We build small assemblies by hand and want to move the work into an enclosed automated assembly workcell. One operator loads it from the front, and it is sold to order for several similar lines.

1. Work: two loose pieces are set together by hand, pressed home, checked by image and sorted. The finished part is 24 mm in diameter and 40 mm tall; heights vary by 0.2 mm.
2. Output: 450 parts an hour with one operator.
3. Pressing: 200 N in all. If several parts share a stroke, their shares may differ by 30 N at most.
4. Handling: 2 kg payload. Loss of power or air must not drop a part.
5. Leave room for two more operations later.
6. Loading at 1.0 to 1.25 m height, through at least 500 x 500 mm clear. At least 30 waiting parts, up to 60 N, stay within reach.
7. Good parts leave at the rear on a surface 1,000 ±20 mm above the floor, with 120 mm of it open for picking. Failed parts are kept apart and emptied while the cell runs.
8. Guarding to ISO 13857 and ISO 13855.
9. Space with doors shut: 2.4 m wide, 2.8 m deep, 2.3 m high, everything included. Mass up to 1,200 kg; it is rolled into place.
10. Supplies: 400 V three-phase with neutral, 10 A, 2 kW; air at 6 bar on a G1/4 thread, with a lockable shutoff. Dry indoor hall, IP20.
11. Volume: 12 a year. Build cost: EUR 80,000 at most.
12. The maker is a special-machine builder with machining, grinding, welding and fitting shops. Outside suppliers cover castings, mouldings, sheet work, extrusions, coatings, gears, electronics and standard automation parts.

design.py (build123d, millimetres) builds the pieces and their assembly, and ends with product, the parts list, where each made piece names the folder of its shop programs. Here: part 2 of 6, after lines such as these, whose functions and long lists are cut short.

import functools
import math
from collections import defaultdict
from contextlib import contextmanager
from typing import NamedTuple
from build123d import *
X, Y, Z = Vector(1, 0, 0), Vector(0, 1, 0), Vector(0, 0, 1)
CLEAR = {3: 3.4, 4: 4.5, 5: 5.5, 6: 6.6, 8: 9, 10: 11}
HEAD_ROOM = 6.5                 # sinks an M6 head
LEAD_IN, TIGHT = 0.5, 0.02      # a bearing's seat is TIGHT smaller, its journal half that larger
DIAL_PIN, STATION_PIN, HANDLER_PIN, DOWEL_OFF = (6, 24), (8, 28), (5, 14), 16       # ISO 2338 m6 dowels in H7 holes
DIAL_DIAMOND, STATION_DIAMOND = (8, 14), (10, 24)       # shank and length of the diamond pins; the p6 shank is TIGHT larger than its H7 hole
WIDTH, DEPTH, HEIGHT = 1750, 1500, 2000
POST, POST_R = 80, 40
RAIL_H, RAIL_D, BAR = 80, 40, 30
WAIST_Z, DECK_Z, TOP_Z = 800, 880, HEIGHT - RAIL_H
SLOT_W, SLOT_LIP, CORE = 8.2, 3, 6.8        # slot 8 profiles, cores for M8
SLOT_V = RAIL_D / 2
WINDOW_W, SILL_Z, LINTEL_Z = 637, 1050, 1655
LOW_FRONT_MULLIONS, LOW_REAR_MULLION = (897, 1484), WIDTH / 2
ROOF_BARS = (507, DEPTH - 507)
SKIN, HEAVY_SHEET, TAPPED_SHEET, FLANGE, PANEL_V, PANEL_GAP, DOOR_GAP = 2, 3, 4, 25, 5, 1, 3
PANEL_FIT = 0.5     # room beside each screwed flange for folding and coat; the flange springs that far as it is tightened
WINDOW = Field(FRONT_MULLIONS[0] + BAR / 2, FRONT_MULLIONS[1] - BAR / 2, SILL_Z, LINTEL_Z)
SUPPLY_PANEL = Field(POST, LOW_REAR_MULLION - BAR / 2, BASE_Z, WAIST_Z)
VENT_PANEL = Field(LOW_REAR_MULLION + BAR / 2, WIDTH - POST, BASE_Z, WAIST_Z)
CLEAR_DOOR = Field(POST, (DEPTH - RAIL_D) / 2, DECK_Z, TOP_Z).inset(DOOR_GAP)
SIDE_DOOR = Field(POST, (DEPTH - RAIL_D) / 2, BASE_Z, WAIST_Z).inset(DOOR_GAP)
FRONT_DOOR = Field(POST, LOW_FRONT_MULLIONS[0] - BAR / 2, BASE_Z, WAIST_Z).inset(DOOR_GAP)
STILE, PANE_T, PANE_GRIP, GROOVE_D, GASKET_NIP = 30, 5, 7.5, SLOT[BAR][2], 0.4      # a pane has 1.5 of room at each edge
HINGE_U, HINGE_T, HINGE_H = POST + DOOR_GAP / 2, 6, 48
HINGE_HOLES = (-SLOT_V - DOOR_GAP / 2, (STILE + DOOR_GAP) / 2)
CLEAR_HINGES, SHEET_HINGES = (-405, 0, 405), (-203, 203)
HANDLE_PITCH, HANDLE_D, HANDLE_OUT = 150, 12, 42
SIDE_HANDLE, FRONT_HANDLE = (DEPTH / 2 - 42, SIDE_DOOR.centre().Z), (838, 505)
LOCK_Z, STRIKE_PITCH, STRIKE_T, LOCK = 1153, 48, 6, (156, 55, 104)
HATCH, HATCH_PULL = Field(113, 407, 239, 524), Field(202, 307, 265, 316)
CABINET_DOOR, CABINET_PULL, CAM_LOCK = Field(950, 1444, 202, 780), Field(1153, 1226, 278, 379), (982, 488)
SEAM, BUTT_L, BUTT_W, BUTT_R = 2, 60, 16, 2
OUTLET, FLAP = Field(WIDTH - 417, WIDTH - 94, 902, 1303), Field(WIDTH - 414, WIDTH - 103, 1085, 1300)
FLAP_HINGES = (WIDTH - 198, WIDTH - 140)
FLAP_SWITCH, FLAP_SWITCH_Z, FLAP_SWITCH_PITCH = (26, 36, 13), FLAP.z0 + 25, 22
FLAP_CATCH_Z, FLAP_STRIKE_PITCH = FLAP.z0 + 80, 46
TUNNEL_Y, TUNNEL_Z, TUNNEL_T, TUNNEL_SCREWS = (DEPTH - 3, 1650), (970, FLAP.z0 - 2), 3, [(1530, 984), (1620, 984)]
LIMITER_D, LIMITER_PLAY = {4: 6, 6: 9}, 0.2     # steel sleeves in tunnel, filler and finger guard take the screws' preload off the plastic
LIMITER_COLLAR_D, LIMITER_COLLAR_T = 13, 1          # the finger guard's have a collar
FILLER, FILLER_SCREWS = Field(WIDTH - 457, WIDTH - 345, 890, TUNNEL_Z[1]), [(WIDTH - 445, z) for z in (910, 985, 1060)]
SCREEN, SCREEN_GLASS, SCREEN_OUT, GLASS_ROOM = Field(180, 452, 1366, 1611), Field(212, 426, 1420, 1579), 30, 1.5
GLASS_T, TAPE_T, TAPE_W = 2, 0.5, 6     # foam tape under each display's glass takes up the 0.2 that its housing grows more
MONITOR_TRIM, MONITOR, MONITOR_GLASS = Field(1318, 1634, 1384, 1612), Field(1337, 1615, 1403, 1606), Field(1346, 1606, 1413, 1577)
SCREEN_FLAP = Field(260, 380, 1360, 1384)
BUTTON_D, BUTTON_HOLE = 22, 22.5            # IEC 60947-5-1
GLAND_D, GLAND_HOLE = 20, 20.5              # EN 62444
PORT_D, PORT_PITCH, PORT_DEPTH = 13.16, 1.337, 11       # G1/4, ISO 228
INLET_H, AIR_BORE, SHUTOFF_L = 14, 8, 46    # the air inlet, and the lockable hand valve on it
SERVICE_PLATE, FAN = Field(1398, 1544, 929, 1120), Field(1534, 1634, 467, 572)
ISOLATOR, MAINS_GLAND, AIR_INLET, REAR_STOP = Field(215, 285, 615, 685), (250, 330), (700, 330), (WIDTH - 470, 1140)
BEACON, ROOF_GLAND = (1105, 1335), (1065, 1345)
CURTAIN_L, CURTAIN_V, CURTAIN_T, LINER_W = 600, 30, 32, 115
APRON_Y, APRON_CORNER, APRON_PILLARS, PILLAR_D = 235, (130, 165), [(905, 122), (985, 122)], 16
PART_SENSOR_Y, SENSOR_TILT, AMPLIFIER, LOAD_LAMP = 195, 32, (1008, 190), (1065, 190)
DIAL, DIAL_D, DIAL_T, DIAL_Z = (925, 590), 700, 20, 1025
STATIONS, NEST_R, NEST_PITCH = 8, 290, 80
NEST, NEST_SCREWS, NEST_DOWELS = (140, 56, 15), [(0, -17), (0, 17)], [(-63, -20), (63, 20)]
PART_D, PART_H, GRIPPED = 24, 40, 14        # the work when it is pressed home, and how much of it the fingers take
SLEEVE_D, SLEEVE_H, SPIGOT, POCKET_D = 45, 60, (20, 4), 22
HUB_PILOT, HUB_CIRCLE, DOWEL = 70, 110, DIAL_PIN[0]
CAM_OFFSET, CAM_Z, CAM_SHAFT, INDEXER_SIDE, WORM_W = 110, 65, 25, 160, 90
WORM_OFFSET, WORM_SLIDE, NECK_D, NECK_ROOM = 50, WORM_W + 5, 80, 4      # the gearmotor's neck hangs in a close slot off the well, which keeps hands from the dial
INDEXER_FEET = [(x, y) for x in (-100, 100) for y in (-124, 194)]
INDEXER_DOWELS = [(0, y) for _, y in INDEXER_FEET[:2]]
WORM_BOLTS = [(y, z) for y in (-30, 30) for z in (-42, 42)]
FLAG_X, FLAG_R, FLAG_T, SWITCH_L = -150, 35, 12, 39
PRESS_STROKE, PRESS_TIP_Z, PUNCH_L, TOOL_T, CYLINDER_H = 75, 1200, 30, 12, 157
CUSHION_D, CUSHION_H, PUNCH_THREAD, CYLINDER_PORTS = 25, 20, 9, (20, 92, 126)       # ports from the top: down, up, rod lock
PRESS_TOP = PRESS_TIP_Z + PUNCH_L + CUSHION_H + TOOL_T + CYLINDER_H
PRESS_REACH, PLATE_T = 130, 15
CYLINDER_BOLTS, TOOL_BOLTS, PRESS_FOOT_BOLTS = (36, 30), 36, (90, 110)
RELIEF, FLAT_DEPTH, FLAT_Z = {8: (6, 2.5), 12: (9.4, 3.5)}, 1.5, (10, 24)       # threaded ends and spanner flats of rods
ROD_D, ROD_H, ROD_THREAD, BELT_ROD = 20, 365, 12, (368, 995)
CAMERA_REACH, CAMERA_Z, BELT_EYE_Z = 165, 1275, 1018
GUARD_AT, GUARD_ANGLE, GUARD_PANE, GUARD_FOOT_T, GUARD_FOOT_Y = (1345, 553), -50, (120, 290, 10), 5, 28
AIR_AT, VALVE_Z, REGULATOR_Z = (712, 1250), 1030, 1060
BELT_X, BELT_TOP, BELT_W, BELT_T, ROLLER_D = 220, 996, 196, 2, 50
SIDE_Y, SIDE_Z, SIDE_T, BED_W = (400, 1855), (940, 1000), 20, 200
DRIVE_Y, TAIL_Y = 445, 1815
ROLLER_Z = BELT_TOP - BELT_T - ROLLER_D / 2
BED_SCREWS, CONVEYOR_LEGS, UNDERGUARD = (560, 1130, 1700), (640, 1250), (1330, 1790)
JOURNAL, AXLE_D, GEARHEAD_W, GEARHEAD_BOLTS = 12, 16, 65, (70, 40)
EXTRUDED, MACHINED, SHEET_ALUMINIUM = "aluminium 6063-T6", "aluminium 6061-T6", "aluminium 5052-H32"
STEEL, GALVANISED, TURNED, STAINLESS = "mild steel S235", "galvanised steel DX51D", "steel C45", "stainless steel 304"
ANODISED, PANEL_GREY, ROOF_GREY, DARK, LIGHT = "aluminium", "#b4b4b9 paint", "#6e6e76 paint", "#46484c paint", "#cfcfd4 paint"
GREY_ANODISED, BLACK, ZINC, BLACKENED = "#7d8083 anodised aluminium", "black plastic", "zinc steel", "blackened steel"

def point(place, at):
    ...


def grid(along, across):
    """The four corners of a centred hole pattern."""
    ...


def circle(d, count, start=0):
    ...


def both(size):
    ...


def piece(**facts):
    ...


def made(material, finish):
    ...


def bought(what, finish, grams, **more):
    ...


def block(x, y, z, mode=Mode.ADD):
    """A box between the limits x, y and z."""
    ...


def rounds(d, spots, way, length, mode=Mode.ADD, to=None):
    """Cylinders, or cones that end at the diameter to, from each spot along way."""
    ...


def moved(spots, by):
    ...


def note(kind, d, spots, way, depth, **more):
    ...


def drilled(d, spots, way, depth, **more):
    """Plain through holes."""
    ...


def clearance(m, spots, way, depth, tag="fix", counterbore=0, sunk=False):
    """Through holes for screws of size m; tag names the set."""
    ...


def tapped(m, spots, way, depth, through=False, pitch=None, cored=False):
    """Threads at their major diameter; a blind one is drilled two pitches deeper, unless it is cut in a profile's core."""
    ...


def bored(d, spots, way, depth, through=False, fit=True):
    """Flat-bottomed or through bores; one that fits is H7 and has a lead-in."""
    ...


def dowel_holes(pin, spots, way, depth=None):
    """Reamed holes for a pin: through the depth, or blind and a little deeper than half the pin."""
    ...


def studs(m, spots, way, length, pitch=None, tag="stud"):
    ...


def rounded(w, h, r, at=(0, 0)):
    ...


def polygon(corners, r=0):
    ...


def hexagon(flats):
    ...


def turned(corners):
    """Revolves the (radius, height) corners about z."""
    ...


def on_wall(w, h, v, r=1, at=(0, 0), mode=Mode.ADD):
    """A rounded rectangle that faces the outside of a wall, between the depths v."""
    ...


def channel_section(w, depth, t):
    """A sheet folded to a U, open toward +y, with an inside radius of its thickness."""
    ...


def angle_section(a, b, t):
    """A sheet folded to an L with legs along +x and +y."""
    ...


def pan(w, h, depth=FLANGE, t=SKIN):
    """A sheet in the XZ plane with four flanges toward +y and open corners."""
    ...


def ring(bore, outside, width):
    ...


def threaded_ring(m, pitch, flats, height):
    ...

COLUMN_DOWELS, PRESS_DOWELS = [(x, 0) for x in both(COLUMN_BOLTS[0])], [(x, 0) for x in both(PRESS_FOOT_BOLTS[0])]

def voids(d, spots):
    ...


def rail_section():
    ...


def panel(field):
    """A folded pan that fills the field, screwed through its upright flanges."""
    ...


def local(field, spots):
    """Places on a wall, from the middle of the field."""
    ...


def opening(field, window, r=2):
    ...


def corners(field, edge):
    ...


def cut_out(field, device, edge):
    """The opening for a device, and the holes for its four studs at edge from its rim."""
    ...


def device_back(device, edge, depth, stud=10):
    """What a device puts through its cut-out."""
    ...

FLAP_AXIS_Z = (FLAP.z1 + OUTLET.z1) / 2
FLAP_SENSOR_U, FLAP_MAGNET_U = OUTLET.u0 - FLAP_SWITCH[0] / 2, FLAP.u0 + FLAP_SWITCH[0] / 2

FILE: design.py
@made("PET", "clear")
def make_outlet_tunnel():
    """Stands over the conveyor's side bars; y counts from its inner end, z from its top."""
    half, (low, high) = BED_W / 2 + SIDE_T + TUNNEL_T, TUNNEL_Z
    with BuildPart() as tunnel:
        extrude(Plane(origin=(0, 0, 0), x_dir=X, z_dir=Y) * channel_section(2 * half, high - low, TUNNEL_T), amount=TUNNEL_Y[1] - TUNNEL_Y[0])
        for out in (X, -X):
            drilled(LIMITER_D[4] + LIMITER_PLAY, [out * half + Vector(0, y - TUNNEL_Y[0], z - high) for y, z in TUNNEL_SCREWS], -out, TUNNEL_T, m=4, tag="fix")
    return tunnel.part


@bought("steel spacer sleeve 4.5 x 6 x 3", ZINC, 0.3, material="steel")
def make_tunnel_sleeve():
    return ring(CLEAR[4], LIMITER_D[4], TUNNEL_T)


@made("PC", "clear")
def make_outlet_filler():
    with BuildPart() as filler:
        on_wall(FILLER.w, FILLER.h, (0, PANE_T), 3)
        drilled(LIMITER_D[4] + LIMITER_PLAY, local(FILLER, FILLER_SCREWS), Y, PANE_T, m=4, tag="fix")
    return filler.part


@bought("steel spacer sleeve 4.5 x 6 x 5", ZINC, 0.5, material="steel")
def make_filler_sleeve():
    return ring(CLEAR[4], LIMITER_D[4], PANE_T)


@made(SHEET_ALUMINIUM, "#8e8e92 paint")
def make_outlet_flap():
    with BuildPart() as flap:
        on_wall(FLAP.w, FLAP.h, (0, SKIN), 3)
        drilled(CLEAR[6], local(FLAP, [(u, FLAP_AXIS_Z - HINGE_HOLES[1]) for u in FLAP_HINGES]), Y, SKIN)
        clearance(4, local(FLAP, [(FLAP_MAGNET_U, FLAP_SWITCH_Z + z) for z in both(FLAP_SWITCH_PITCH)]), Y, SKIN, "switch")
        clearance(4, local(FLAP, [(FLAP_MAGNET_U, FLAP_CATCH_Z + z) for z in both(FLAP_SWITCH_PITCH)]), Y, SKIN, "catch")
    return flap.part


@bought("magnetic flap catch, 20 N", BLACK, 30, material="PA6")
def make_flap_catch():
    """Sits on the flap; its nose reaches over the flap's edge and lands on the strike."""
    w, h, t = FLAP_SWITCH
    with BuildPart() as catch:
        on_wall(w, h, (0, t), 2)
        block((FLAP_SENSOR_U - FLAP_MAGNET_U - 9, 0), (SKIN, t), both(12))
        drilled(CLEAR[4], [(0, 0, z) for z in both(FLAP_SWITCH_PITCH)], Y, t)
    return catch.part


@made(GALVANISED, ZINC)
def make_flap_strike():
    with BuildPart() as plate:
        on_wall(22, FLAP_STRIKE_PITCH + 14, (0, SKIN), 3)
        drilled(CLEAR[4], [(0, 0, z) for z in both(FLAP_STRIKE_PITCH)], Y, SKIN)
    return plate.part


def flap_switch_half():
    w, h, t = FLAP_SWITCH
    with BuildPart() as half:
        on_wall(w, h, (0, t), 2)
        drilled(CLEAR[4], [(0, 0, z) for z in both(FLAP_SWITCH_PITCH)], Y, t)
    return half.part


@bought("coded magnetic safety switch 24 V, two contacts, 8 mm range", "#303034 plastic", 30, material="PBT")
def make_flap_switch():
    return flap_switch_half()


@bought("coded actuator for a magnetic safety switch", "#303034 plastic", 20, material="PBT")
def make_flap_actuator():
    return flap_switch_half()


@made(SHEET_ALUMINIUM, PANEL_GREY)
def make_supply_panel():
    with BuildPart() as part:
        panel(SUPPLY_PANEL)
        cut_out(SUPPLY_PANEL, ISOLATOR, 6)
        drilled(GLAND_HOLE, local(SUPPLY_PANEL, [MAINS_GLAND, AIR_INLET]), Y, SKIN)
    return part.part


@made(SHEET_ALUMINIUM, PANEL_GREY)
def make_vent_panel():
    with BuildPart() as part:
        panel(VENT_PANEL)
        with BuildSketch(Plane.XZ):
            with Locations((0, 170)), GridLocations(90, 16, 3, 6):
                SlotOverall(70, 6)
        extrude(amount=-SKIN, mode=Mode.SUBTRACT)
    return part.part


ROOF_FIELDS = [(RAIL_D, ROOF_BARS[0] - SLOT_V), (ROOF_BARS[0] + SLOT_V, ROOF_BARS[1] - SLOT_V), (ROOF_BARS[1] + SLOT_V, DEPTH - RAIL_D)]


def roof_sheet(y, post_side=0):
    """A roof sheet with both long edges folded down; on post_side it is notched for the corner posts."""
    w, length, notch = y[1] - y[0] - 2 * PANEL_FIT, WIDTH - 2 * (RAIL_D + PANEL_GAP), POST - RAIL_D
    extrude(Plane(origin=(0, 0, 0), x_dir=Y, z_dir=-X) * channel_section(w, SLOT_V + 10, SKIN), amount=length / 2, both=True)
    for side in (-1, 1):
        clearance(6, [(x, side * (w / 2 - SKIN), -SLOT_V) for x in (-650, 0, 650)], Y * side, SKIN)
        if post_side:
            block((side * length / 2, side * (length / 2 - notch)), (post_side * w / 2, post_side * (w / 2 - notch - PANEL_GAP)), (-40, 0), Mode.SUBTRACT)


@made(SHEET_ALUMINIUM, ROOF_GREY)
def make_front_roof():
    with BuildPart() as roof:
        roof_sheet(ROOF_FIELDS[0], -1)
    return roof.part


@made(SHEET_ALUMINIUM, ROOF_GREY)
def make_middle_roof():
    with BuildPart() as roof:
        roof_sheet(ROOF_FIELDS[1])
    return roof.part


@made(SHEET_ALUMINIUM, ROOF_GREY)
def make_rear_roof():
    with BuildPart() as roof:
        roof_sheet(ROOF_FIELDS[2], 1)
        for d, at in ((BUTTON_HOLE, BEACON), (GLAND_HOLE, ROOF_GLAND)):
            drilled(d, moved([at], -Vector(WIDTH / 2, sum(ROOF_FIELDS[2]) / 2)), -Z, SKIN)
    return roof.part


DOOR_LIGHT = CLEAR_DOOR.inset(STILE)


def pane(light):
    with BuildPart() as part:
        extrude(rounded(light.w + 2 * PANE_GRIP, light.h + 2 * PANE_GRIP, 3), amount=PANE_T)
    return part.part


@made("PC", "clear")
def make_rear_pane():
    return pane(WINDOW)


@bought("pane clip for slot 8", "#3a3a3e plastic", 12, material="PA6-GF30")
def make_pane_clip():
    """Screwed to the back of a window rail; its lip reaches over the rail and backs the pane."""
    with BuildPart() as clip:
        on_wall(26, BAR + 4, (0, 5), 3, (0, 7))
        block(both(26), ((PANE_T - BAR) / 2, 0), (BAR / 2 + 1, BAR / 2 + 6))
        clearance(6, [(0, 5, 0)], -Y, 5)
    return clip.part


def gasket(length):
    """A U strip that fills a slot 8 groove toward +x; its lips are drawn free, and press on the pane."""
    with BuildPart() as strip:
        block((0, GROOVE_D), both(length), both(SLOT_W))
        block((0, PANE_GRIP), both(length), both(PANE_T - 2 * GASKET_NIP), Mode.SUBTRACT)
    return strip.part


def glazing_strip(length):
    return bought(f"glazing gasket for slot 8 and a 5 mm pane, {length:g} long", "black rubber", round(0.05 * length), material="rubber EPDM")


@glazing_strip(WINDOW.h)
def make_window_side_gasket():
    return gasket(WINDOW.h)


@glazing_strip(WINDOW.w)
def make_window_rail_gasket():
    return gasket(WINDOW.w)


@glazing_strip(DOOR_LIGHT.h)
def make_stile_gasket():
    return gasket(DOOR_LIGHT.h)


@glazing_strip(DOOR_LIGHT.w)
def make_door_rail_gasket():
    return gasket(DOOR_LIGHT.w)


# ---------------------------------------------------------------- doors
@functools.cache
def stile_section():
    """The door frame's profile, with its glazing groove toward +x."""
    with BuildSketch() as section:
        RectangleRounded(STILE, STILE, 1.5)
        with Locations((STILE / 2, 0)):
            Rectangle(2 * GROOVE_D, SLOT_W, mode=Mode.SUBTRACT)
        with Locations(*grid(17, 19)):
            RectangleRounded(7.5, 5.5, 1, mode=Mode.SUBTRACT)
        with Locations((-8.75, 0)):
            RectangleRounded(7, 5, 1, mode=Mode.SUBTRACT)
        voids(5, [(0, 0)])
    return section.sketch


def stile():
    extrude(stile_section(), amount=CLEAR_DOOR.h / 2, both=True)
    clearance(6, [(-STILE / 2, 0, z) for z in both(CLEAR_DOOR.h - STILE)], X, STILE, "corners", counterbore=10)


@made(EXTRUDED, ANODISED)
def make_hinge_stile():
    with BuildPart() as part:
        stile()
        tapped(6, [(0, -STILE / 2, z) for z in CLEAR_HINGES], Y, 13)
    return part.part


@made(EXTRUDED, ANODISED)
def make_lock_stile():
    with BuildPart() as part:
        stile()
        drilled(CLEAR[6], [(0, -STILE / 2, z) for z in both(HANDLE_PITCH)], Y, STILE)
        drilled(CLEAR[5], [(0, -STILE / 2, LOCK_Z - CLEAR_DOOR.centre().Z + k * STRIKE_PITCH) for k in (-1, 0, 1)], Y, STILE)
    return part.part


@made(EXTRUDED, ANODISED)
def make_door_rail():
    half = CLEAR_DOOR.w / 2 - STILE
    with BuildPart() as part:
        extrude(stile_section(), amount=half, both=True)
        for way in (Z, -Z):
            tapped(6, [-way * half], way, 24, cored=True)
    return part.part


@made("PC", "clear")
def make_door_pane():
    return pane(DOOR_LIGHT)


@made(STEEL, ZINC)
def make_lock_strike():
    with BuildPart() as plate:
        on_wall(STILE - 4, 2 * STRIKE_PITCH + 20, (0, STRIKE_T), 3)
        tapped(5, [(0, 0, k * STRIKE_PITCH) for k in (-1, 0, 1)], Y, STRIKE_T, through=True)
    return plate.part


@bought("magnetic guard lock for two doors, 24 V, two safety outputs, with a permanent 30 N latching magnet for each door", "#303034 plastic", 900, material="PA6-GF30")
def make_guard_lock():
    w, depth, h = LOCK
    with BuildPart() as lock:
        on_wall(w, h, (0, depth), 8)
        for side in (-1, 1):
            on_wall(24, h - 20, (STILE + STRIKE_T - RAIL_D, 0), 3, (side * (RAIL_D / 2 + DOOR_GAP + STILE / 2), 0))
        rounds(26, [(u, depth / 2, h / 2) for u in both(104)], Z, 18)
        rounds(10, [(0, depth - 12, -h / 2)], -Z, 30)
        clearance(6, [(0, depth, z) for z in both(60)], -Y, depth, counterbore=depth - 12)
    return lock.part


HINGE = "black nylon door hinge 48 x 64 with steel pin"


def leaf(reach, hole):
    """A hinge leaf; the pin lies along z, the mounting face at y = HINGE_T."""
    side = math.copysign(1, reach)
    on_wall(abs(reach) - HINGE_T - 0.2, HINGE_H, (0, HINGE_T), 2, ((reach + side * (HINGE_T + 0.2)) / 2, 0))
    clearance(6, [(hole, 0, 0)], Y, HINGE_T, sunk=True)


@bought(HINGE, BLACK, 22, material="PA6-GF30")
def make_hinge_fixed_leaf():
    with BuildPart() as part:
        leaf(-36, HINGE_HOLES[0])
        for way in (Z, -Z):
            block((-9, 0), (0, HINGE_T), (way.Z * 12.1, way.Z * HINGE_H / 2))
            rounds(2 * HINGE_T - 0.4, [way * 12.1], way, HINGE_H / 2 - 12.1)
        Cylinder(2.5, HINGE_H)
    return part.part


@bought(HINGE, BLACK, 14, material="PA6-GF30")
def make_hinge_door_leaf():
    with BuildPart() as part:
        leaf(28, HINGE_HOLES[1])
        block((0, 9), (0, HINGE_T), both(24))
        Cylinder(HINGE_T - 0.2, 24)
        Cylinder(2.55, 24, mode=Mode.SUBTRACT)
    return part.part


@bought("aluminium bow handle 150 x 12, M6", ANODISED, 70, material="aluminium")
def make_handle():
    feet = [(0, 0, z) for z in both(HANDLE_PITCH)]
    with BuildPart() as handle:
        with BuildLine() as path:
            FilletPolyline(feet[0], *moved(feet, -Y * HANDLE_OUT), feet[1], radius=14)
        with BuildSketch(Plane(origin=feet[0], z_dir=-Y)):
            Circle(HANDLE_D / 2)
        sweep(path=path.line)
        tapped(6, feet, -Y, 14)
    return handle.part


def sheet_door(field, handle):
    pan(field.w, field.h)
    drilled(CLEAR[6], [((STILE - field.w) / 2, 0, z) for z in SHEET_HINGES] + local(field, [(handle[0], handle[1] + z) for z in both(HANDLE_PITCH)]), Y, SKIN)


@made(SHEET_ALUMINIUM, "#a2a3a7 paint")
def make_side_door():
    with BuildPart() as door:
        sheet_door(SIDE_DOOR, SIDE_HANDLE)
    return door.part


@made(SHEET_ALUMINIUM, PANEL_GREY)
def make_front_door():
    with BuildPart() as door:
        sheet_door(FRONT_DOOR, FRONT_HANDLE)
        opening(FRONT_DOOR, HATCH.inset(-SEAM)._replace(z1=HATCH.z1 + 2 * BUTT_R + 1))
    return door.part


@made(GALVANISED, ZINC)
def make_catch_strike():
    with BuildPart() as plate:
        on_wall(26, HANDLE_PITCH + 26, (0, SKIN), 3)
        clearance(6, [(0, SKIN, z) for z in both(HANDLE_PITCH)], -Y, SKIN)
    return plate.part


def magnet_catch(reach, depth):
    """Sits on the back of a mullion and reaches round the door's flange to its strike."""
    with BuildPart() as catch:
        block((-10, reach + 11), (0, 4), both(24))
        block((reach - 11, reach + 11), (-depth, 0), both(24))
        clearance(6, [(0, 4, 0)], -Y, 4)
    return catch.part


@bought("magnetic door catch for 40 profile, 40 N", BLACK, 35, material="PA6")
def make_side_catch():
    return magnet_catch(DEPTH / 2 - SIDE_HANDLE[0], RAIL_D - SKIN - 2)


@bought("magnetic door catch for 30 profile, 40 N", BLACK, 35, material="PA6")
def make_front_catch():
    return magnet_catch(LOW_FRONT_MULLIONS[0] - FRONT_HANDLE[0], SLOT_V + BAR / 2 - SKIN - 2)


BUTT = "weld-on aluminium butt hinge 60 x 36"


def butt_leaf(side, knuckles):
    """The pin lies along z in the sheet's outer face; the leaf lies behind the sheet."""
    block((side * (BUTT_R + 0.5), side * (BUTT_R + BUTT_W)), (SKIN, SKIN + 1.5), both(BUTT_L))
    for z in knuckles:
        block((side * 0.7, side * (BUTT_R + 0.4)), (0, SKIN + 1.5), z)
        block((side * 0.7, side * (BUTT_R + 1)), (SKIN, SKIN + 1.5), z)
        rounds(2 * BUTT_R, [(0, 0, z[0])], Z, z[1] - z[0])


@bought(BUTT, ANODISED, 6, material=SHEET_ALUMINIUM)
def make_butt_fixed_leaf():
    with BuildPart() as part:
        butt_leaf(-1, [(-BUTT_L / 2, -12.1), (12.1, BUTT_L / 2)])
        Cylinder(1, BUTT_L)
    return part.part


@bought(BUTT, ANODISED, 5, material=SHEET_ALUMINIUM)
def make_butt_door_leaf():
    with BuildPart() as part:
        butt_leaf(1, [both(24)])
        Cylinder(1.05, 24, mode=Mode.SUBTRACT)
    return part.part


@made(SHEET_ALUMINIUM, PANEL_GREY)
def make_hatch():
    with BuildPart() as hatch:
        on_wall(HATCH.w, HATCH.h, (0, SKIN), 2)
        cut_out(HATCH, HATCH_PULL, 5)
    return hatch.part


@made(SHEET_ALUMINIUM, PANEL_GREY)
def make_cabinet_door():
    with BuildPart() as door:
        extrude(Plane.ZY * channel_section(CABINET_DOOR.h, 16, SKIN), amount=CABINET_DOOR.w / 2, both=True)
        cut_out(CABINET_DOOR, CABINET_PULL, 5)
        drilled(16.5, local(CABINET_DOOR, [CAM_LOCK]), Y, SKIN)
    return door.part


@made(SHEET_ALUMINIUM, PANEL_GREY)
def make_stop_strip():
    with BuildPart() as strip:
        extrude(channel_section(26, 14, SKIN), amount=40, both=True)
    return strip.part


def flush_pull(field):
    with BuildPart() as pull:
        on_wall(field.w, field.h, (-2, 0), 4)
        device_back(field, 5, 16, stud=8)
        on_wall(field.w - 27, field.h - 27, (-2, 14), 3, mode=Mode.SUBTRACT)
    return pull.part


@bought("flush pull 105 x 50", ANODISED, 40, material="aluminium")
def make_hatch_pull():
    return flush_pull(HATCH_PULL)


@bought("flush pull 75 x 100", "#55555a plastic", 35, material="ABS")
def make_cabinet_pull():
    return flush_pull(CABINET_PULL)


QUARTER_TURN = "quarter-turn cabinet lock M16 with cam"
CAM_SEAT, CAM_SQUARE = 13.5, 7      # the cam passes 0.5 behind the panel


@bought(QUARTER_TURN, "chrome", 15, material="zinc")
def make_lock_barrel():
    with BuildPart() as barrel:
        rounds(20, [(0, 0, 0)], -Y, 3)
        studs(16, [(0, 0, 0)], Y, 12, pitch=1)
        rounds(9.1, [(0, -3, 0)], Y, 15, Mode.SUBTRACT)
        rounds(12.1, [(0, -3, 0)], Y, 2, Mode.SUBTRACT)
    return barrel.part


@bought(QUARTER_TURN, "chrome", 7, material="zinc")
def make_lock_spindle():
    with BuildPart() as spindle:
        rounds(12, [(0, -3, 0)], Y, 1.95)
        rounds(9, [(0, -3, 0)], Y, 15.05)
        block(both(2), (-3, -1.5), both(7), Mode.SUBTRACT)
        rounds(12, [(0, 12.05, 0)], Y, CAM_SEAT - 12.05)
        on_wall(CAM_SQUARE, CAM_SQUARE, (CAM_SEAT, CAM_SEAT + 1.8), 0.5)
        tapped(5, [(0, CAM_SEAT + 1.8, 0)], -Y, 10)
    return spindle.part


@bought("cranked cam 46 with square hole for a quarter-turn lock", ZINC, 15, material="steel")
def make_lock_cam():
    with BuildPart() as cam:
        extrude(polygon([(8, 0), (8, 2), (-18, 2), (-28, -9), (-46, -9), (-46, -11), (-27, -11), (-17, 0)]), amount=7, both=True)
        chamfer(cam.edges().filter_by(Axis.X).group_by(Axis.Y)[0], 1.2)
        on_wall(CAM_SQUARE + 0.1, CAM_SQUARE + 0.1, (0, 2), 0.5, mode=Mode.SUBTRACT)
        note("drill", CAM_SQUARE, [(0, 2, 0)], -Y, 2, m=5, tag="fix")
    return cam.part


@bought("thin nut M16 x 1", ZINC, 5, material="steel")
def make_barrel_nut():
    return threaded_ring(16, 1, 20, 4)


# ---------------------------------------------------------------- controls
def face(field, glass, v):
    """The recess that takes a display's glass, and the tape behind it."""
    at = glass.centre() - field.centre()
    on_wall(glass.w + 2 * GLASS_ROOM, glass.h + 2 * GLASS_ROOM, (v[0], v[1] + TAPE_T), 2, (at.X, at.Z), Mode.SUBTRACT)


def glass_plate(glass):
    with BuildPart() as plate:
        on_wall(glass.w, glass.h, (0, GLASS_T), 2)
    return plate.part


def glass_tape(glass):
    """A frame of double-sided foam tape; the back of the glass is y = 0."""
    with BuildPart() as tape:
        on_wall(glass.w, glass.h, (0, TAPE_T), 2)
        on_wall(glass.w - 2 * TAPE_W, glass.h - 2 * TAPE_W, (0, TAPE_T), 2, mode=Mode.SUBTRACT)
    return tape.part


TOUCH_SCREEN, PANEL_MONITOR = "touch panel 10.4 inch, 24 V 15 W, Ethernet", "panel monitor 12 inch, 24 V 12 W, HDMI"


@bought(TOUCH_SCREEN, "#c9c9d8 plastic", 1700, material="PC-ABS")
def make_touch_screen():
    with BuildPart() as screen:
        on_wall(SCREEN.w, SCREEN.h, (-SCREEN_OUT, 0), 6)
        fillet(screen.faces().sort_by(Axis.Y)[0].edges(), 3)
        face(SCREEN, SCREEN_GLASS, (-SCREEN_OUT, 5 - SCREEN_OUT))
        on_wall(60, 26, (-SCREEN_OUT, 1 - SCREEN_OUT), 2, (SCREEN.w / 2 - 42, 22 - SCREEN.h / 2), Mode.SUBTRACT)
        flap = SCREEN_FLAP.centre() - SCREEN.centre()       # over the service sockets
        on_wall(SCREEN_FLAP.w, SCREEN_FLAP.h, (-SCREEN_OUT - 1, -8), 2, (flap.X, flap.Z))
        device_back(SCREEN, 12, 30)
    return screen.part


@bought(TOUCH_SCREEN, "#adadba plastic", 150, material="glass")
def make_touch_glass():
    return glass_plate(SCREEN_GLASS)


@bought(TOUCH_SCREEN, "black rubber", 1, material="foam")
def make_touch_tape():
    return glass_tape(SCREEN_GLASS)


@bought(PANEL_MONITOR, BLACK, 1400, material="ABS")
def make_monitor():
    with BuildPart() as monitor:
        on_wall(MONITOR.w, MONITOR.h, (-5, 0), 2)
        face(MONITOR, MONITOR_GLASS, (-5, -2.5))
        device_back(MONITOR, 8, 35, stud=12)
    return monitor.part


@bought(PANEL_MONITOR, "#d4d4de plastic", 150, material="glass")
def make_monitor_glass():
    return glass_plate(MONITOR_GLASS)


@bought(PANEL_MONITOR, "black rubber", 1, material="foam")
def make_monitor_tape():
    return glass_tape(MONITOR_GLASS)


@made(SHEET_ALUMINIUM, LIGHT)
def make_monitor_trim():
    with BuildPart() as trim:
        on_wall(MONITOR_TRIM.w, MONITOR_TRIM.h, (0, SKIN), 4)
        cut_out(MONITOR_TRIM, MONITOR, 8)
    return trim.part


@made(SHEET_ALUMINIUM, "#58585a paint")
def make_service_plate():
    with BuildPart() as plate:
        on_wall(SERVICE_PLATE.w, SERVICE_PLATE.h, (0, SKIN), 4)
        clearance(4, local(SERVICE_PLATE, corners(SERVICE_PLATE, 14)), Y, SKIN)
    return plate.part

def stem(length=34):
    """The M22 neck of a panel device; its head stands on z = 0."""
    studs(BUTTON_D, [(0, 0, 0)], -Z, 14, pitch=1.5)
    rounds(19, [(0, 0, -14)], -Z, length - 14)


def push_button():
    with BuildPart() as button:
        turned([(0, 0), (15, 0), (15, 8), (13.5, 10), (11.5, 10), (11.5, 13), (0, 14)])
        stem()
    return button.part


@bought("push button 22 mm, red, 24 V 1 NC", "red plastic", 30, material="PA6")
def make_stop_button():
    return push_button()


@bought("push button 22 mm, white, 24 V 1 NO", "white plastic", 30, material="PA6")
def make_run_button():
    return push_button()


@bought("push button 22 mm, blue, 24 V 1 NO", "#303c9c plastic", 30, material="PA6")
def make_reset_button():
    return push_button()


@bought("push button 22 mm, black, 24 V 1 NO", BLACK, 30, material="PA6")
def make_step_button():
    return push_button()


@bought("selector switch 22 mm, 24 V, two positions", BLACK, 40, material="PA6")
def make_selector():
    with BuildPart() as selector:
        turned([(0, 0), (17, 0), (17, 9), (13, 13), (0, 13)])
        extrude(Plane.XY.offset(13) * rounded(30, 9, 3), amount=16)
        stem()
    return selector.part


@bought("emergency stop button 22 mm, 24 V 2 NC, turn to release", "red plastic", 60, material="PA6")
def make_emergency_stop():
    with BuildPart() as button:
        turned([(0, 0), (14, 0), (14, 12), (10, 14), (10, 22), (20, 24), (20, 32), (14, 37), (0, 39)])
        stem()
    return button.part


@bought("emergency stop backing disc 60", "#d8cf5c plastic", 5, material="PC")
def make_stop_disc():
    return ring(BUTTON_HOLE, 60, 2)


@bought("signal beacon with buzzer 40 mm, 24 V 2 W", BLACK, 90, material="PC")
def make_beacon():
    with BuildPart() as beacon:
        turned([(0, 0), (18, 0), (18, 16), (22, 20), (22, 50), (18, 56), (0, 56)])
        stem()
    return beacon.part


@bought("cable gland M20 x 1.5 for 6 to 12 mm, nickel-plated brass", "chrome", 35, material="brass")
def make_gland():
    with BuildPart() as gland:
        extrude(hexagon(24), amount=5)
        turned([(0, 5), (11, 5), (11, 20), (8, 26), (0, 26)])
        studs(GLAND_D, [(0, 0, 0)], -Z, 8, pitch=1.5)
        rounds(12, [(0, 0, -8)], Z, 34, Mode.SUBTRACT)
    return gland.part


@bought("bulkhead air fitting M20 x 1.5, G1/4 to 8 mm tube", "brass", 50, material="brass")
def make_air_inlet():
    with BuildPart() as fitting:
        extrude(hexagon(24), amount=INLET_H)
        studs(GLAND_D, [(0, 0, 0)], -Z, 14, pitch=1.5)
        rounds(15, [(0, 0, -14)], -Z, 8)
        rounds(AIR_BORE, [(0, 0, -22)], Z, 22 + INLET_H, Mode.SUBTRACT)
        tapped(PORT_D, [(0, 0, INLET_H)], -Z, PORT_DEPTH, pitch=PORT_PITCH, cored=True)    # G1/4
    return fitting.part


@bought("venting 3/2 ball valve G1/4, female to male with sealing ring, 14 bar, hand lever for a padlock", "chrome", 130, material="brass")
def make_shutoff_valve():
    """Drawn open. Shut, it cuts off the works' air and vents the cell (ISO 4414); its ball is left out"""
    ball = SHUTOFF_L / 2
    with BuildPart() as valve:
        extrude(hexagon(19), amount=SHUTOFF_L)
        rounds(25, [(0, 0, ball - 10)], Z, 20)
        rounds(11, [(0, 0, ball)], Y, 24)
        block(both(16), (24, 27), (ball - 8, ball + 65))
        rounds(7, [(0, 24, ball + 16)], Y, 3, Mode.SUBTRACT)        # for the padlock
        rounds(2.5, [(0, -12.5, ball)], Y, 5, Mode.SUBTRACT)        # vent
        studs(PORT_D, [(0, 0, 0)], -Z, 9, pitch=PORT_PITCH)
        rounds(AIR_BORE, [(0, 0, -9)], Z, 9 + SHUTOFF_L, Mode.SUBTRACT)
        tapped(PORT_D, [(0, 0, SHUTOFF_L)], -Z, PORT_DEPTH, pitch=PORT_PITCH, cored=True)    # G1/4
    return valve.part


@bought("filter fan 80 mm, 24 V 3 W", "#202022 plastic", 220, material="ABS")
def make_filter_fan():
    with BuildPart() as fan:
        on_wall(FAN.w, FAN.h, (-8, 0), 4)
        device_back(FAN, 6, 34)
        rounds(70, [(0, -4, 0)], Y, 38, Mode.SUBTRACT)
        for k in range(-4, 5):
            block(both(72), (-8, -4), (8 * k - 2, 8 * k + 2), Mode.SUBTRACT)
        rounds(28, [(0, 12, 0)], Y, 22)
        block(both(72), (28, 34), both(5))
        block(both(5), (28, 34), both(72))
    return fan.part


@bought("lockable main switch 3-pole 400 V 20 A in a closed housing", "red plastic", 250, material="PA6")
def make_main_switch():
    with BuildPart() as switch:
        on_wall(ISOLATOR.w, ISOLATOR.h, (-8, 0), 5)
        rounds(54, [(0, -8, 0)], -Y, 10)
        on_wall(12, 54, (-34, -18), 4)
        device_back(ISOLATOR, 6, 60)
    return switch.part


CURTAIN_SCREWS = [(0, SLOT_V - CURTAIN_V, z) for z in both(CURTAIN_L - 20)]


@made(SHEET_ALUMINIUM, LIGHT)
def make_jamb_liner():
    with BuildPart() as liner:
        extrude(Plane.YZ * rounded(LINER_W, CURTAIN_L, 3, (PANEL_V + LINER_W / 2 - CURTAIN_V, 0)), amount=SKIN)
        drilled(CLEAR[6], CURTAIN_SCREWS, X, SKIN)
    return liner.part


@made(EXTRUDED, "#1c1c1e anodised aluminium")
def make_curtain_channel():
    with BuildPart() as channel:
        block((0, 25), both(50), both(CURTAIN_L))
        block((2, 25), both(46), both(CURTAIN_L), Mode.SUBTRACT)
        drilled(CLEAR[6], CURTAIN_SCREWS, X, 2)
    return channel.part


@bought("safety light curtain bar 14 mm, 600 field without dead zones, 10 ms, 24 V", "#a9b414 paint", 780, material="aluminium")
def make_curtain_bar():
    with BuildPart() as curtain:
        extrude(rounded(CURTAIN_T, 45, 5, (CURTAIN_T / 2, 0)), amount=CURTAIN_L / 2, both=True)
        block((CURTAIN_T - 1, CURTAIN_T), both(8), both(CURTAIN_L), Mode.SUBTRACT)
        clearance(6, moved(CURTAIN_SCREWS, X * CURTAIN_T), -X, CURTAIN_T, counterbore=CURTAIN_T - 4)
    return curtain.part


APRON_AT = Vector(WINDOW.centre().X, SLOT_V + BAR / 2, SILL_Z)
APRON_DEVICES = [(DIAL[0] + x, PART_SENSOR_Y) for x in both(NEST_PITCH)] + [LOAD_LAMP]


@made(SHEET_ALUMINIUM, "#8f9094 paint")
def make_apron():
    half, depth, shift = WINDOW.w / 2, APRON_Y - APRON_AT.Y, Vector(-APRON_AT.X, -APRON_AT.Y)
    with BuildPart() as apron:
        extrude(Plane(origin=(0, 0, 0), x_dir=Y, z_dir=-X) * angle_section(depth, 26, SKIN), amount=half, both=True)
        extrude(polygon([(half, depth), (half - APRON_CORNER[0], depth), (half, depth - APRON_CORNER[1])]), amount=SKIN, dir=-Z, mode=Mode.SUBTRACT)
        clearance(6, [(x, SKIN, -BAR / 2) for x in both(480)], -Y, SKIN)
        clearance(5, moved(APRON_PILLARS, shift), -Z, SKIN, "pillars")
        drilled(BUTTON_HOLE, moved(APRON_DEVICES + [AMPLIFIER], shift), -Z, SKIN)
    return apron.part


def pillar(d, h, m=8, thread=15):
    """A round post with a threaded end and two spanner flats."""
    neck, relief = RELIEF[m][0] / 2, RELIEF[m][1]
    turned([(0, -relief), (neck, -relief), (neck, 0), (d / 2, 0), (d / 2, h - LEAD_IN), (d / 2 - LEAD_IN, h), (0, h)])
    studs(m, [(0, 0, -relief)], -Z, thread - relief)
    for side in (-1, 1):
        block(both(d), (side * (d / 2 - FLAT_DEPTH), side * d), FLAT_Z, Mode.SUBTRACT)


@made(MACHINED, ANODISED)
def make_apron_pillar():
    h = SILL_Z - SKIN - DECK_Z
    with BuildPart() as part:
        pillar(PILLAR_D, h)
        tapped(5, [(0, 0, h)], -Z, 12)
    return part.part


@bought("laser part sensor with tilting optics and background suppression, 24 V PNP", "#b9b9bd plastic", 70, material="PBT")
def make_part_sensor():
    with BuildPart() as sensor:
        turned([(0, 0), (18, 0), (18, 42), (15, 45), (0, 45)])
        rounds(12, [(0, 14, 35)], Y.rotate(Axis.X, SENSOR_TILT), 10, Mode.SUBTRACT)     # looks up over a sleeve's rim at the work
        stem(22)
    return sensor.part


@bought("sensor amplifier, two channels, 24 V", BLACK, 40, material="PBT")
def make_amplifier():
    with BuildPart() as amplifier:
        extrude(rounded(30, 30, 3), amount=22)
        stem(22)
    return amplifier.part


@bought("signal lamp 42 mm, two colours, 24 V 1 W", "#909094 plastic", 120, material="PC")
def make_load_lamp():
    """Tells the operator that the nest in front may be loaded."""
    with BuildPart() as lamp:
        turned([(0, 0), (21, 0), (21, 60), (17, 64), (17, 70), (20, 72), (20, 78), (13, 84), (0, 85)])
        stem(22)
    return lamp.part


# ---------------------------------------------------------------- dial
INDEXER, DIAL_MOTOR = "globoidal cam index gearbox, 110 centres, 8 stops, 270 degree cam", "worm geared brake motor 400 V 0.37 kW, 20:1, 5 N m spring brake, hollow shaft 25"
FLANGE_Z = DIAL_Z - DECK_Z
HUB_SCREWS, HUB_DOWELS = circle(HUB_CIRCLE, 6), circle(HUB_CIRCLE, 2, 90)
KEY_X = (INDEXER_SIDE + 20, INDEXER_SIDE + 70)


@bought(INDEXER, "#3a3c40 paint", 36000, material="cast iron")
def make_indexer_case():
    axis = Vector(0, CAM_OFFSET, CAM_Z)
    with BuildPart() as case:
        extrude(rounded(250, 290, 12, (0, 35)), amount=125)
        extrude(rounded(250, 346, 8, (0, 35)), amount=20)
        block((120, INDEXER_SIDE), (CAM_OFFSET - 48, CAM_OFFSET + 48), (5, 125))
        rounds(170, [(0, 0, 125)], Z, 5)
        block(both(200), (-90, 165), (12, 116), Mode.SUBTRACT)
        rounds(120.1, [(0, 0, 110)], Z, 20, Mode.SUBTRACT)
        rounds(132.1, [(0, 0, 118.95)], Z, 7.1, Mode.SUBTRACT)
        rounds(50, [(0, 0, 0)], Z, FLANGE_Z + DIAL_T - 2)
        rounds(30, [(0, 0, 0)], Z, FLANGE_Z + DIAL_T, Mode.SUBTRACT)
        rounds(35.1, [axis - X * 125], X, 125 + INDEXER_SIDE, Mode.SUBTRACT)
        clearance(10, moved(INDEXER_FEET, Z * 20), -Z, 20)
        dowel_holes(STATION_PIN, INDEXER_DOWELS, Z, 20)
        tapped(8, [axis + Vector(INDEXER_SIDE, y, z) for y, z in WORM_BOLTS], -X, 23)
    return case.part


@bought(INDEXER, "steel", 8000, material="steel")
def make_indexer_turret():
    top = FLANGE_Z
    with BuildPart() as turret:
        turned([(25.1, 40), (60, 40), (60, 119), (66, 119), (66, 126), (60, 126), (60, 131), (75, 131), (75, top), (HUB_PILOT / 2 - 0.01, top),
                (HUB_PILOT / 2 - 0.01, top + 7), (HUB_PILOT / 2 - 1, top + 8), (26, top + 8), (26, 130), (25.1, 130)])
        tapped(8, moved(HUB_SCREWS, Z * top), -Z, 18)
        bored(DOWEL, moved(HUB_DOWELS, Z * top), -Z, 12)
    return turret.part


@bought(INDEXER, "steel", 8000, material="steel")
def make_indexer_camshaft():
    end = INDEXER_SIDE + WORM_W - 1
    with BuildPart() as shaft:
        for d, x0, x1 in ((CAM_SHAFT, FLAG_X - 12, end), (35, -130, INDEXER_SIDE), (45, -99.95, 99.95), (98, -55, 55)):
            rounds(d, [(x0, 0, 0)], X, x1 - x0)
        block(KEY_X, both(8), (CAM_SHAFT / 2 - 4, 20), Mode.SUBTRACT)
        tapped(8, [(end, 0, 0)], -X, 19)
    return shaft.part


@bought("parallel key DIN 6885 8 x 7 x 50", "steel", 22, material="steel")
def make_camshaft_key():
    with BuildPart() as key:
        block(both(KEY_X[1] - KEY_X[0]), both(8), (0, 7))
    return key.part


@bought(DIAL_MOTOR, "#3d5a8c paint", 18000, material="aluminium")
def make_dial_gearmotor():
    worm = Vector(WORM_W / 2, WORM_OFFSET, 0)
    with BuildPart() as motor:
        extrude(Plane.YZ * rounded(135, 120, 10, (17.5, 0)), amount=WORM_W)
        for d, z0, z1 in ((NECK_D, -60, -90), (140, -90, -100), (128, -100, -280), (138, -280, -385)):
            rounds(d, [worm + Z * z0], -Z, z0 - z1)
        block((10, WORM_W - 10), (100, 148), (-200, -120))
        rounds(40.1, [(0, 0, 0)], X, WORM_W, Mode.SUBTRACT)
        rounds(46.1, [(29.95, 0, 0)], X, 30.1, Mode.SUBTRACT)
        clearance(8, [(WORM_W, y, z) for y, z in WORM_BOLTS], -X, WORM_W)
    return motor.part


@bought(DIAL_MOTOR, "steel", 620, material="steel")
def make_dial_gearmotor_shaft():
    with BuildPart() as shaft:
        rounds(34, [(0, 0, 0)], X, 1)
        rounds(40, [(1, 0, 0)], X, WORM_W - 1)
        rounds(46, [(30, 0, 0)], X, 30)
        rounds(CAM_SHAFT, [(0, 0, 0)], X, WORM_W, Mode.SUBTRACT)
        block((0, WORM_W), both(8), (0, CAM_SHAFT / 2 + 3.3), Mode.SUBTRACT)
    return shaft.part


@bought("shaft end washer 8.4 x 32 x 4", BLACKENED, 22, material="steel")
def make_end_washer():
    return ring(8.4, 32, 4)


@made(STEEL, BLACKENED)
def make_dwell_flag():
    with BuildPart() as flag:
        with BuildSketch():
            Circle(FLAG_R)
            Rectangle(30, FLAG_R, align=(Align.CENTER, Align.MAX), mode=Mode.INTERSECT)
            Circle(FLAG_R - 10)
            fillet(vertices().filter_by(lambda v: abs(abs(v.X) - 15) < 0.01 and v.Y < -FLAG_R + 5), 2)
            fillet(vertices().filter_by(lambda v: abs(v.center().length - FLAG_R + 10) < 0.01 and v.Y < -1), 6)
        extrude(amount=FLAG_T)
        bored(CAM_SHAFT, [(0, 0, FLAG_T)], -Z, FLAG_T, through=True)
        tapped(6, [(0, FLAG_R - 10, FLAG_T / 2)], -Y, FLAG_R - 10 - CAM_SHAFT / 2 + 1, through=True)
    return flag.part


@bought("inductive switch M8 x 1, 4 mm range on all metals, 24 V PNP", "chrome", 15, material="brass")
def make_proximity_switch():
    with BuildPart() as switch:
        studs(8, [(0, 0, 0)], Z, SWITCH_L - 5, pitch=1)
        rounds(6, [(0, 0, SWITCH_L)], -Z, 5)
    return switch.part


def foot_bracket(w, foot, h, t, pitch, hole_y):
    """An upright sheet in the XZ plane with its foot toward -y."""
    extrude(Plane(origin=(0, 0, 0), x_dir=-Y, z_dir=-X) * angle_section(foot, h, t), amount=w / 2, both=True)
    clearance(6, [(x, -hole_y, t) for x in both(pitch)], -Z, t)


@made(GALVANISED, ZINC)
def make_dwell_bracket():
    with BuildPart() as bracket:
        foot_bracket(40, 34, CAM_Z + 14, SKIN, 20, 22)
        drilled(8.4, [(0, 0, CAM_Z)], -Y, SKIN)
    return bracket.part


NEST_PLACES = [Rot(0, 0, 360 * k / STATIONS) * Pos(0, NEST_R, DIAL_T) for k in range(STATIONS)]


@made(MACHINED, ANODISED)
def make_dial():
    """The flange's pilot centres it, and one diamond pin clocks it."""
    top = Z * DIAL_T
    with BuildPart() as dial:
        rounds(DIAL_D, [(0, 0, 0)], Z, DIAL_T)
        bored(HUB_PILOT, [top], -Z, DIAL_T, through=True)
        bored(50, moved(circle(360, STATIONS, 180 / STATIONS), top), -Z, DIAL_T, through=True, fit=False)
        clearance(8, moved(HUB_SCREWS, top), -Z, DIAL_T, counterbore=9)
        dowel_holes(DIAL_DIAMOND, HUB_DOWELS[:1], Z)
        bored(DOWEL, [point(place, at) for place in NEST_PLACES for at in NEST_DOWELS], -Z, DIAL_T, through=True)
        tapped(6, [point(place, at) for place in NEST_PLACES for at in NEST_SCREWS], -Z, DIAL_T, through=True)
    return dial.part


@made(MACHINED, GREY_ANODISED)
def make_nest_plate():
    length, w, t = NEST
    seats = [(x, 0, t) for x in both(NEST_PITCH)]
    with BuildPart() as plate:
        extrude(rounded(length, w, 4), amount=t)
        bored(SPIGOT[0], seats, -Z, SPIGOT[1] + 0.5)
        tapped(6, moved(seats, -Z * (SPIGOT[1] + 0.5)), -Z, t - SPIGOT[1] - 0.5, through=True)
        clearance(6, moved(NEST_SCREWS, Z * t), -Z, t, counterbore=6.5)
        bored(DOWEL, moved(NEST_DOWELS, Z * t), -Z, t, through=True)
    return plate.part


@made(TURNED, BLACKENED)
def make_nest_sleeve():
    r, spigot, pocket = SLEEVE_D / 2, SPIGOT[0] / 2 - 0.02, SLEEVE_H - POCKET_D
    with BuildPart() as sleeve:
        turned([(0, -SPIGOT[1]), (spigot - LEAD_IN, -SPIGOT[1]), (spigot, LEAD_IN - SPIGOT[1]), (spigot, 0), (r, 0), (r, SLEEVE_H - 1), (r - 1, SLEEVE_H), (0, SLEEVE_H)])
        bored(PART_D + 0.2, [(0, 0, SLEEVE_H)], -Z, SLEEVE_H - pocket)
        clearance(6, [(0, 0, pocket)], -Z, pocket + SPIGOT[1], counterbore=HEAD_ROOM)
    return sleeve.part


# ---------------------------------------------------------------- stations
COLUMN_CORES = [(0, y) for y in both(RAIL_D)]
CYLINDER = "guided air cylinder, bore 25, stroke 75, with spring-applied rod lock, two flow controls and two reed switches"


@made(MACHINED, ANODISED)
def make_press_foot():
    with BuildPart() as foot:
        extrude(rounded(PRESS_FOOT_BOLTS[0] + 30, PRESS_FOOT_BOLTS[1] + 30, 6), amount=PLATE_T)
        clearance(8, moved(grid(*PRESS_FOOT_BOLTS), Z * PLATE_T), -Z, PLATE_T)
        clearance(8, COLUMN_CORES, Z, PLATE_T, "column", counterbore=8.5)
        dowel_holes(STATION_PIN, PRESS_DOWELS, Z, PLATE_T)
    return foot.part


@made(EXTRUDED, ANODISED)
def make_press_column():
    h = PRESS_TOP - DECK_Z - PLATE_T
    with BuildPart() as column:
        extrude(rail_section(), amount=h)
        tapped(8, COLUMN_CORES, Z, 27, cored=True)
        tapped(8, moved(COLUMN_CORES, Z * h), -Z, 27, cored=True)
    return column.part


@made(MACHINED, ANODISED)
def make_press_head():
    front = -PRESS_REACH - 24
    with BuildPart() as head:
        extrude(polygon([(-40, front), (40, front), (40, front + 50), (24, RAIL_H / 2), (-24, RAIL_H / 2), (-40, front + 50)], 5), amount=PLATE_T)
        clearance(8, moved(COLUMN_CORES, Z * PLATE_T), -Z, PLATE_T)
        clearance(6, moved(grid(*CYLINDER_BOLTS), Vector(0, -PRESS_REACH, PLATE_T)), -Z, PLATE_T, "cylinder")
    return head.part


GUIDE_RODS = [(x, 0, 0) for x in both(66)]


@bought(CYLINDER, ANODISED, 1450, material="aluminium")
def make_press_cylinder():
    h = CYLINDER_H - 15
    with BuildPart() as cylinder:
        extrude(rounded(93, 42, 3), amount=-h)
        rounds(25.1, [(0, 0, -14)], -Z, PRESS_STROKE + 10, Mode.SUBTRACT)
        rounds(12.1, [(0, 0, -14)], -Z, h, Mode.SUBTRACT)
        rounds(16.1, GUIDE_RODS, -Z, h, Mode.SUBTRACT)
        rounds(12, [(0, 21, -z) for z in CYLINDER_PORTS], Y, 14)
        tapped(6, grid(*CYLINDER_BOLTS), -Z, 13)
    return cylinder.part


@bought(CYLINDER, "steel", 680, material="steel")
def make_press_slide():
    with BuildPart() as slide:
        extrude(Plane.XY.offset(-CYLINDER_H) * rounded(91, 30, 3), amount=10)
        rounds(25, [(0, 0, -14)], -Z, 10)
        rounds(12, [(0, 0, -14)], -Z, CYLINDER_H - 20)
        rounds(16, moved(GUIDE_RODS, -Z * 2), -Z, CYLINDER_H - 8)
        tapped(6, [(x, 0, -CYLINDER_H) for x in both(TOOL_BOLTS)], Z, 10, through=True)
    return slide.part


@made(STEEL, BLACKENED)
def make_tool_plate():
    with BuildPart() as plate:
        extrude(rounded(NEST_PITCH + 26, 30, 4), amount=TOOL_T)
        clearance(6, [(x, 0, 0) for x in both(TOOL_BOLTS)], Z, TOOL_T)
        tapped(8, [(x, 0, 0) for x in both(NEST_PITCH)], Z, TOOL_T, through=True)
    return plate.part


@bought("bonded rubber mount 25 x 20 with steel stud and socket M8, 120 N/mm", "black rubber", 32, material="rubber NR")
def make_punch_cushion():
    with BuildPart() as cushion:
        rounds(CUSHION_D, [(0, 0, 0)], Z, CUSHION_H)
        studs(8, [(0, 0, 0)], -Z, TOOL_T - 1)
        tapped(8, [(0, 0, CUSHION_H)], -Z, PUNCH_THREAD + 2, cored=True)
    return cushion.part


@made(TURNED, BLACKENED)
def make_punch():
    with BuildPart() as punch:
        pillar(ROD_D, PUNCH_L, thread=PUNCH_THREAD)
    return punch.part


@made(TURNED, BLACKENED)
def make_sensor_rod():
    with BuildPart() as rod:
        pillar(ROD_D, ROD_H, ROD_THREAD, 18)
    return rod.part


@made(TURNED, BLACKENED)
def make_camera_rod():
    with BuildPart() as rod:
        pillar(ROD_D, CAMERA_Z + 20 - DECK_Z, ROD_THREAD, 18)
    return rod.part


def rod_clamp(outline, t):
    """A bar that slides on a sensor rod and is locked by a set screw from +y."""
    extrude(outline, amount=t / 2, both=True)
    bored(ROD_D + 0.1, [(0, 0, t / 2)], -Z, t, through=True)
    tapped(6, [(0, 22, 0)], -Y, 13, through=True)


CAMERA_BACK = 25


@made(MACHINED, ANODISED)
def make_camera_arm():
    length = CAMERA_REACH - CAMERA_BACK
    with BuildPart() as arm:
        rod_clamp(rounded(34, length + 22, 2, (0, (22 - length) / 2)), 20)
        tapped(4, [(x, -length, 0) for x in both(20)], Y, 12)
    return arm.part


@bought("smart camera with 6 mm lens and ring light, 24 V 6 W, Ethernet", "#2c2c30 paint", 380, material="aluminium")
def make_camera():
    with BuildPart() as camera:
        extrude(Plane.XY.offset(-15) * rounded(48, 2 * CAMERA_BACK, 4), amount=70)
        turned([(0, -15), (16, -15), (16, -35), (32, -38), (32, -52), (16, -52), (14, -44), (0, -44)])
        rounds(12, [(0, 0, 55)], Z, 10)
        clearance(4, [(x, -CAMERA_BACK, 0) for x in both(20)], Y, 2 * CAMERA_BACK, counterbore=40)
    return camera.part


@made(MACHINED, GREY_ANODISED)
def make_eye_holder():
    with BuildPart() as holder:
        rod_clamp(rounded(30, 58, 2, (0, -7)), 16)
        tapped(8, [(15, -24, 0)], -X, 30, through=True, pitch=1)
    return holder.part


@bought("diffuse photoelectric sensor M8 x 1, 150 mm range, 24 V PNP", "chrome", 20, material="brass")
def make_belt_eye():
    with BuildPart() as eye:
        studs(8, [(0, 0, 0)], Z, 44, pitch=1)
        rounds(6, [(0, 0, 44)], Z, 5)
    return eye.part


GUARD_SCREWS = [(x, 0, 40) for x in both(70)]


@made(STEEL, ZINC)
def make_guard_foot():
    with BuildPart() as bracket:
        foot_bracket(GUARD_PANE[0], GUARD_FOOT_Y + 18, 68, GUARD_FOOT_T, 80, GUARD_FOOT_Y)
        drilled(CLEAR[6], GUARD_SCREWS, -Y, GUARD_FOOT_T)
    return bracket.part


@made("PC", "clear")
def make_finger_guard():
    w, h, t = GUARD_PANE
    with BuildPart() as guard:
        on_wall(w, h - 4, (0, t), 6, (0, h / 2 + 2))
        drilled(LIMITER_D[6] + LIMITER_PLAY, moved(GUARD_SCREWS, Y * t), -Y, t, m=6, tag="fix")
    return guard.part


@bought("steel spacer sleeve 6.6 x 9 x 10 with a collar 13 x 1", ZINC, 3, material="steel")
def make_guard_sleeve():
    t = GUARD_PANE[2]
    with BuildPart() as sleeve:
        rounds(LIMITER_D[6], [(0, 0, 0)], Z, t)
        rounds(LIMITER_COLLAR_D, [(0, 0, t)], Z, LIMITER_COLLAR_T)
        rounds(CLEAR[6], [(0, 0, 0)], Z, t + LIMITER_COLLAR_T, Mode.SUBTRACT)
    return sleeve.part


VALVE_PITCH, ISLAND_W = 26, 134
VALVES = {name: VALVE_PITCH * (k - 1.5) for k, name in enumerate(("dump", "gripper", "press", "press safety"))}
VALVE_SCREWS, REGULATOR_SCREWS = [(x, 0, 0) for x in both(ISLAND_W - 12)], [(x, 0, 0) for x in both(56)]


@made(STEEL, DARK)
def make_air_bracket():
    with BuildPart() as bracket:
        foot_bracket(ISLAND_W + 10, 40, REGULATOR_Z - DECK_Z + 16, TAPPED_SHEET, 100, 25)
        tapped(4, moved(VALVE_SCREWS, Z * (VALVE_Z - DECK_Z)) + moved(REGULATOR_SCREWS, Z * (REGULATOR_Z - DECK_Z + 4)), -Y, TAPPED_SHEET, through=True)
    return bracket.part


@bought("valve island 24 V: two 5/2 solenoid valves, and two monitored two-channel 3/2 safety valves, one with soft start", "#3c3c40 plastic", 780, material="aluminium")
def make_valve_island():
    with BuildPart() as island:
        on_wall(ISLAND_W, 50, (-22, 0), 3)
        for x in VALVES.values():
            on_wall(22, 76, (-52, -22), 3, (x, 0))
            rounds(11, [(x, -52, z) for z in both(30)], -Y, 10)
        clearance(4, moved(VALVE_SCREWS, -Y * 22), Y, 22)
    return island.part


@bought("filter regulator G1/4 with gauge and pressure switch, 1 MPa", "#a8a8ac paint", 420, material="aluminium")
def make_filter_regulator():
    with BuildPart() as unit:
        on_wall(70, 22, (0, 5), 3, (0, 4))
        block(both(42), (5, 47), (-20, 24))
        rounds(38, [(0, 26, -20)], -Z, 85)
        rounds(26, [(0, 26, 24)], Z, 16)
        rounds(36, [(0, 26, 40)], Z, 25)
        rounds(38, [(0, 47, 2)], Y, 14)
        rounds(14, [(-33, 30, -8)], X, 66)
        clearance(4, moved(REGULATOR_SCREWS, Vector(0, 5, 4)), -Y, 5)
    return unit.part


# ---------------------------------------------------------------- conveyor
# Its pieces lie along y from the drive roller's axis, with z = 0 at the rollers' height.
SIDE_ENDS, SIDE_EDGES = [y - DRIVE_Y for y in SIDE_Y], [z - ROLLER_Z for z in SIDE_Z]
CENTRES, AXLE_END, BED_SCREW_Z = TAIL_Y - DRIVE_Y, 12, 8
TAIL_HOOD_SCREWS = (CENTRES - 12, CENTRES + 18)
HOOD_SCREWS, GUARD_SCREW_Y, GUARD_SCREW_Z = both(40), [y - DRIVE_Y + edge for y, edge in zip(UNDERGUARD, (40, -40))], -19
BELT_MOTOR = "right-angle geared motor 400 V three-phase 60 W, 25:1, hollow shaft 10"


def axle_slot():
    """The tail axle's room to slide while the belt is tensioned."""
    return rounded(JOURNAL + 16, JOURNAL + 0.2, JOURNAL / 2)


def conveyor_side(out, seat):
    """A side bar with a seat for the drive roller's bearing; its inner face is x = 0, and out points away from the belt."""
    low, high = SIDE_EDGES
    middle, outer = out * SIDE_T / 2, out * SIDE_T
    block((0, outer.X), SIDE_ENDS, SIDE_EDGES)
    bored(seat, [(0, 0, 0)], out, 8)
    extrude(Plane(origin=(0, CENTRES, 0), x_dir=Y, z_dir=out) * axle_slot(), amount=AXLE_END, mode=Mode.SUBTRACT)
    clearance(5, [outer + Vector(0, y - DRIVE_Y, BED_SCREW_Z) for y in BED_SCREWS], -out, SIDE_T, "bed", sunk=True)
    tapped(4, [outer + Vector(0, y, GUARD_SCREW_Z) for y in GUARD_SCREW_Y] + [outer + Vector(0, y - DRIVE_Y, z - ROLLER_Z) for y, z in TUNNEL_SCREWS], -out, 10)
    clearance(8, [middle + Vector(0, y - DRIVE_Y, high) for y in CONVEYOR_LEGS], -Z, high - low, "legs", counterbore=9)
    tapped(4, [middle + Vector(0, y, high) for y in HOOD_SCREWS + TAIL_HOOD_SCREWS], -Z, 8)
    drilled(CLEAR[5], [out * AXLE_END / 2 + Y * SIDE_ENDS[1]], -Y, SIDE_ENDS[1] - CENTRES - 8)
    tapped(4, [middle + Vector(0, SIDE_ENDS[1], 20)], -Y, 10)


@made(MACHINED, ANODISED)
def make_left_side_bar():
    with BuildPart() as side:
        conveyor_side(-X, 28)       # H7: the bar slides off its bearing for a new belt
        bored(20, [(-8, 0, 0)], -X, 2, fit=False)
    return side.part


@made(MACHINED, ANODISED)
def make_right_side_bar():
    with BuildPart() as side:
        conveyor_side(X, 28 - TIGHT)
        bored(20, [(8, 0, 0)], X, SIDE_T - 8, through=True, fit=False)
        tapped(6, [(SIDE_T, y, z) for y, z in grid(*GEARHEAD_BOLTS)], -X, 13)
    return side.part


@made(GALVANISED, ZINC)
def make_slider_bed():
    with BuildPart() as bed:
        extrude(Plane(origin=(0, 32, ROLLER_D / 2), x_dir=X, z_dir=Y) * channel_section(BED_W, 28, SKIN), amount=CENTRES - 72)
        for out in (X, -X):
            drilled(6.4, [out * BED_W / 2 + Vector(0, y - DRIVE_Y, BED_SCREW_Z) for y in BED_SCREWS], -out, SKIN)
    return bed.part


@piece(bought="CLINCH M5")
def make_clinch_nut():
    with BuildPart() as nut:
        turned([(2.5, -0.9), (3.2, -0.9), (3.2, 0), (4.35, 0), (4.35, 2), (2.5, 2)])
    return nut.part


ROLLER_HALF, CROWN, TAIL_BORE, KEY_W, KEYWAY_D = BED_W / 2 - 1, 0.3, 22, 3, 1.8     # keyway to DIN 6885
KEYED_D, ROLLER_KEY = 10, (BED_W / 2 + SIDE_T + 15, BED_W / 2 + SIDE_T + 40)
ROLLER_END = BED_W / 2 + SIDE_T + GEARHEAD_W - 15


def crowned():
    r = ROLLER_D / 2
    return [(r - CROWN, -ROLLER_HALF), (r, -ROLLER_HALF / 2), (r, ROLLER_HALF / 2), (r - CROWN, ROLLER_HALF)]
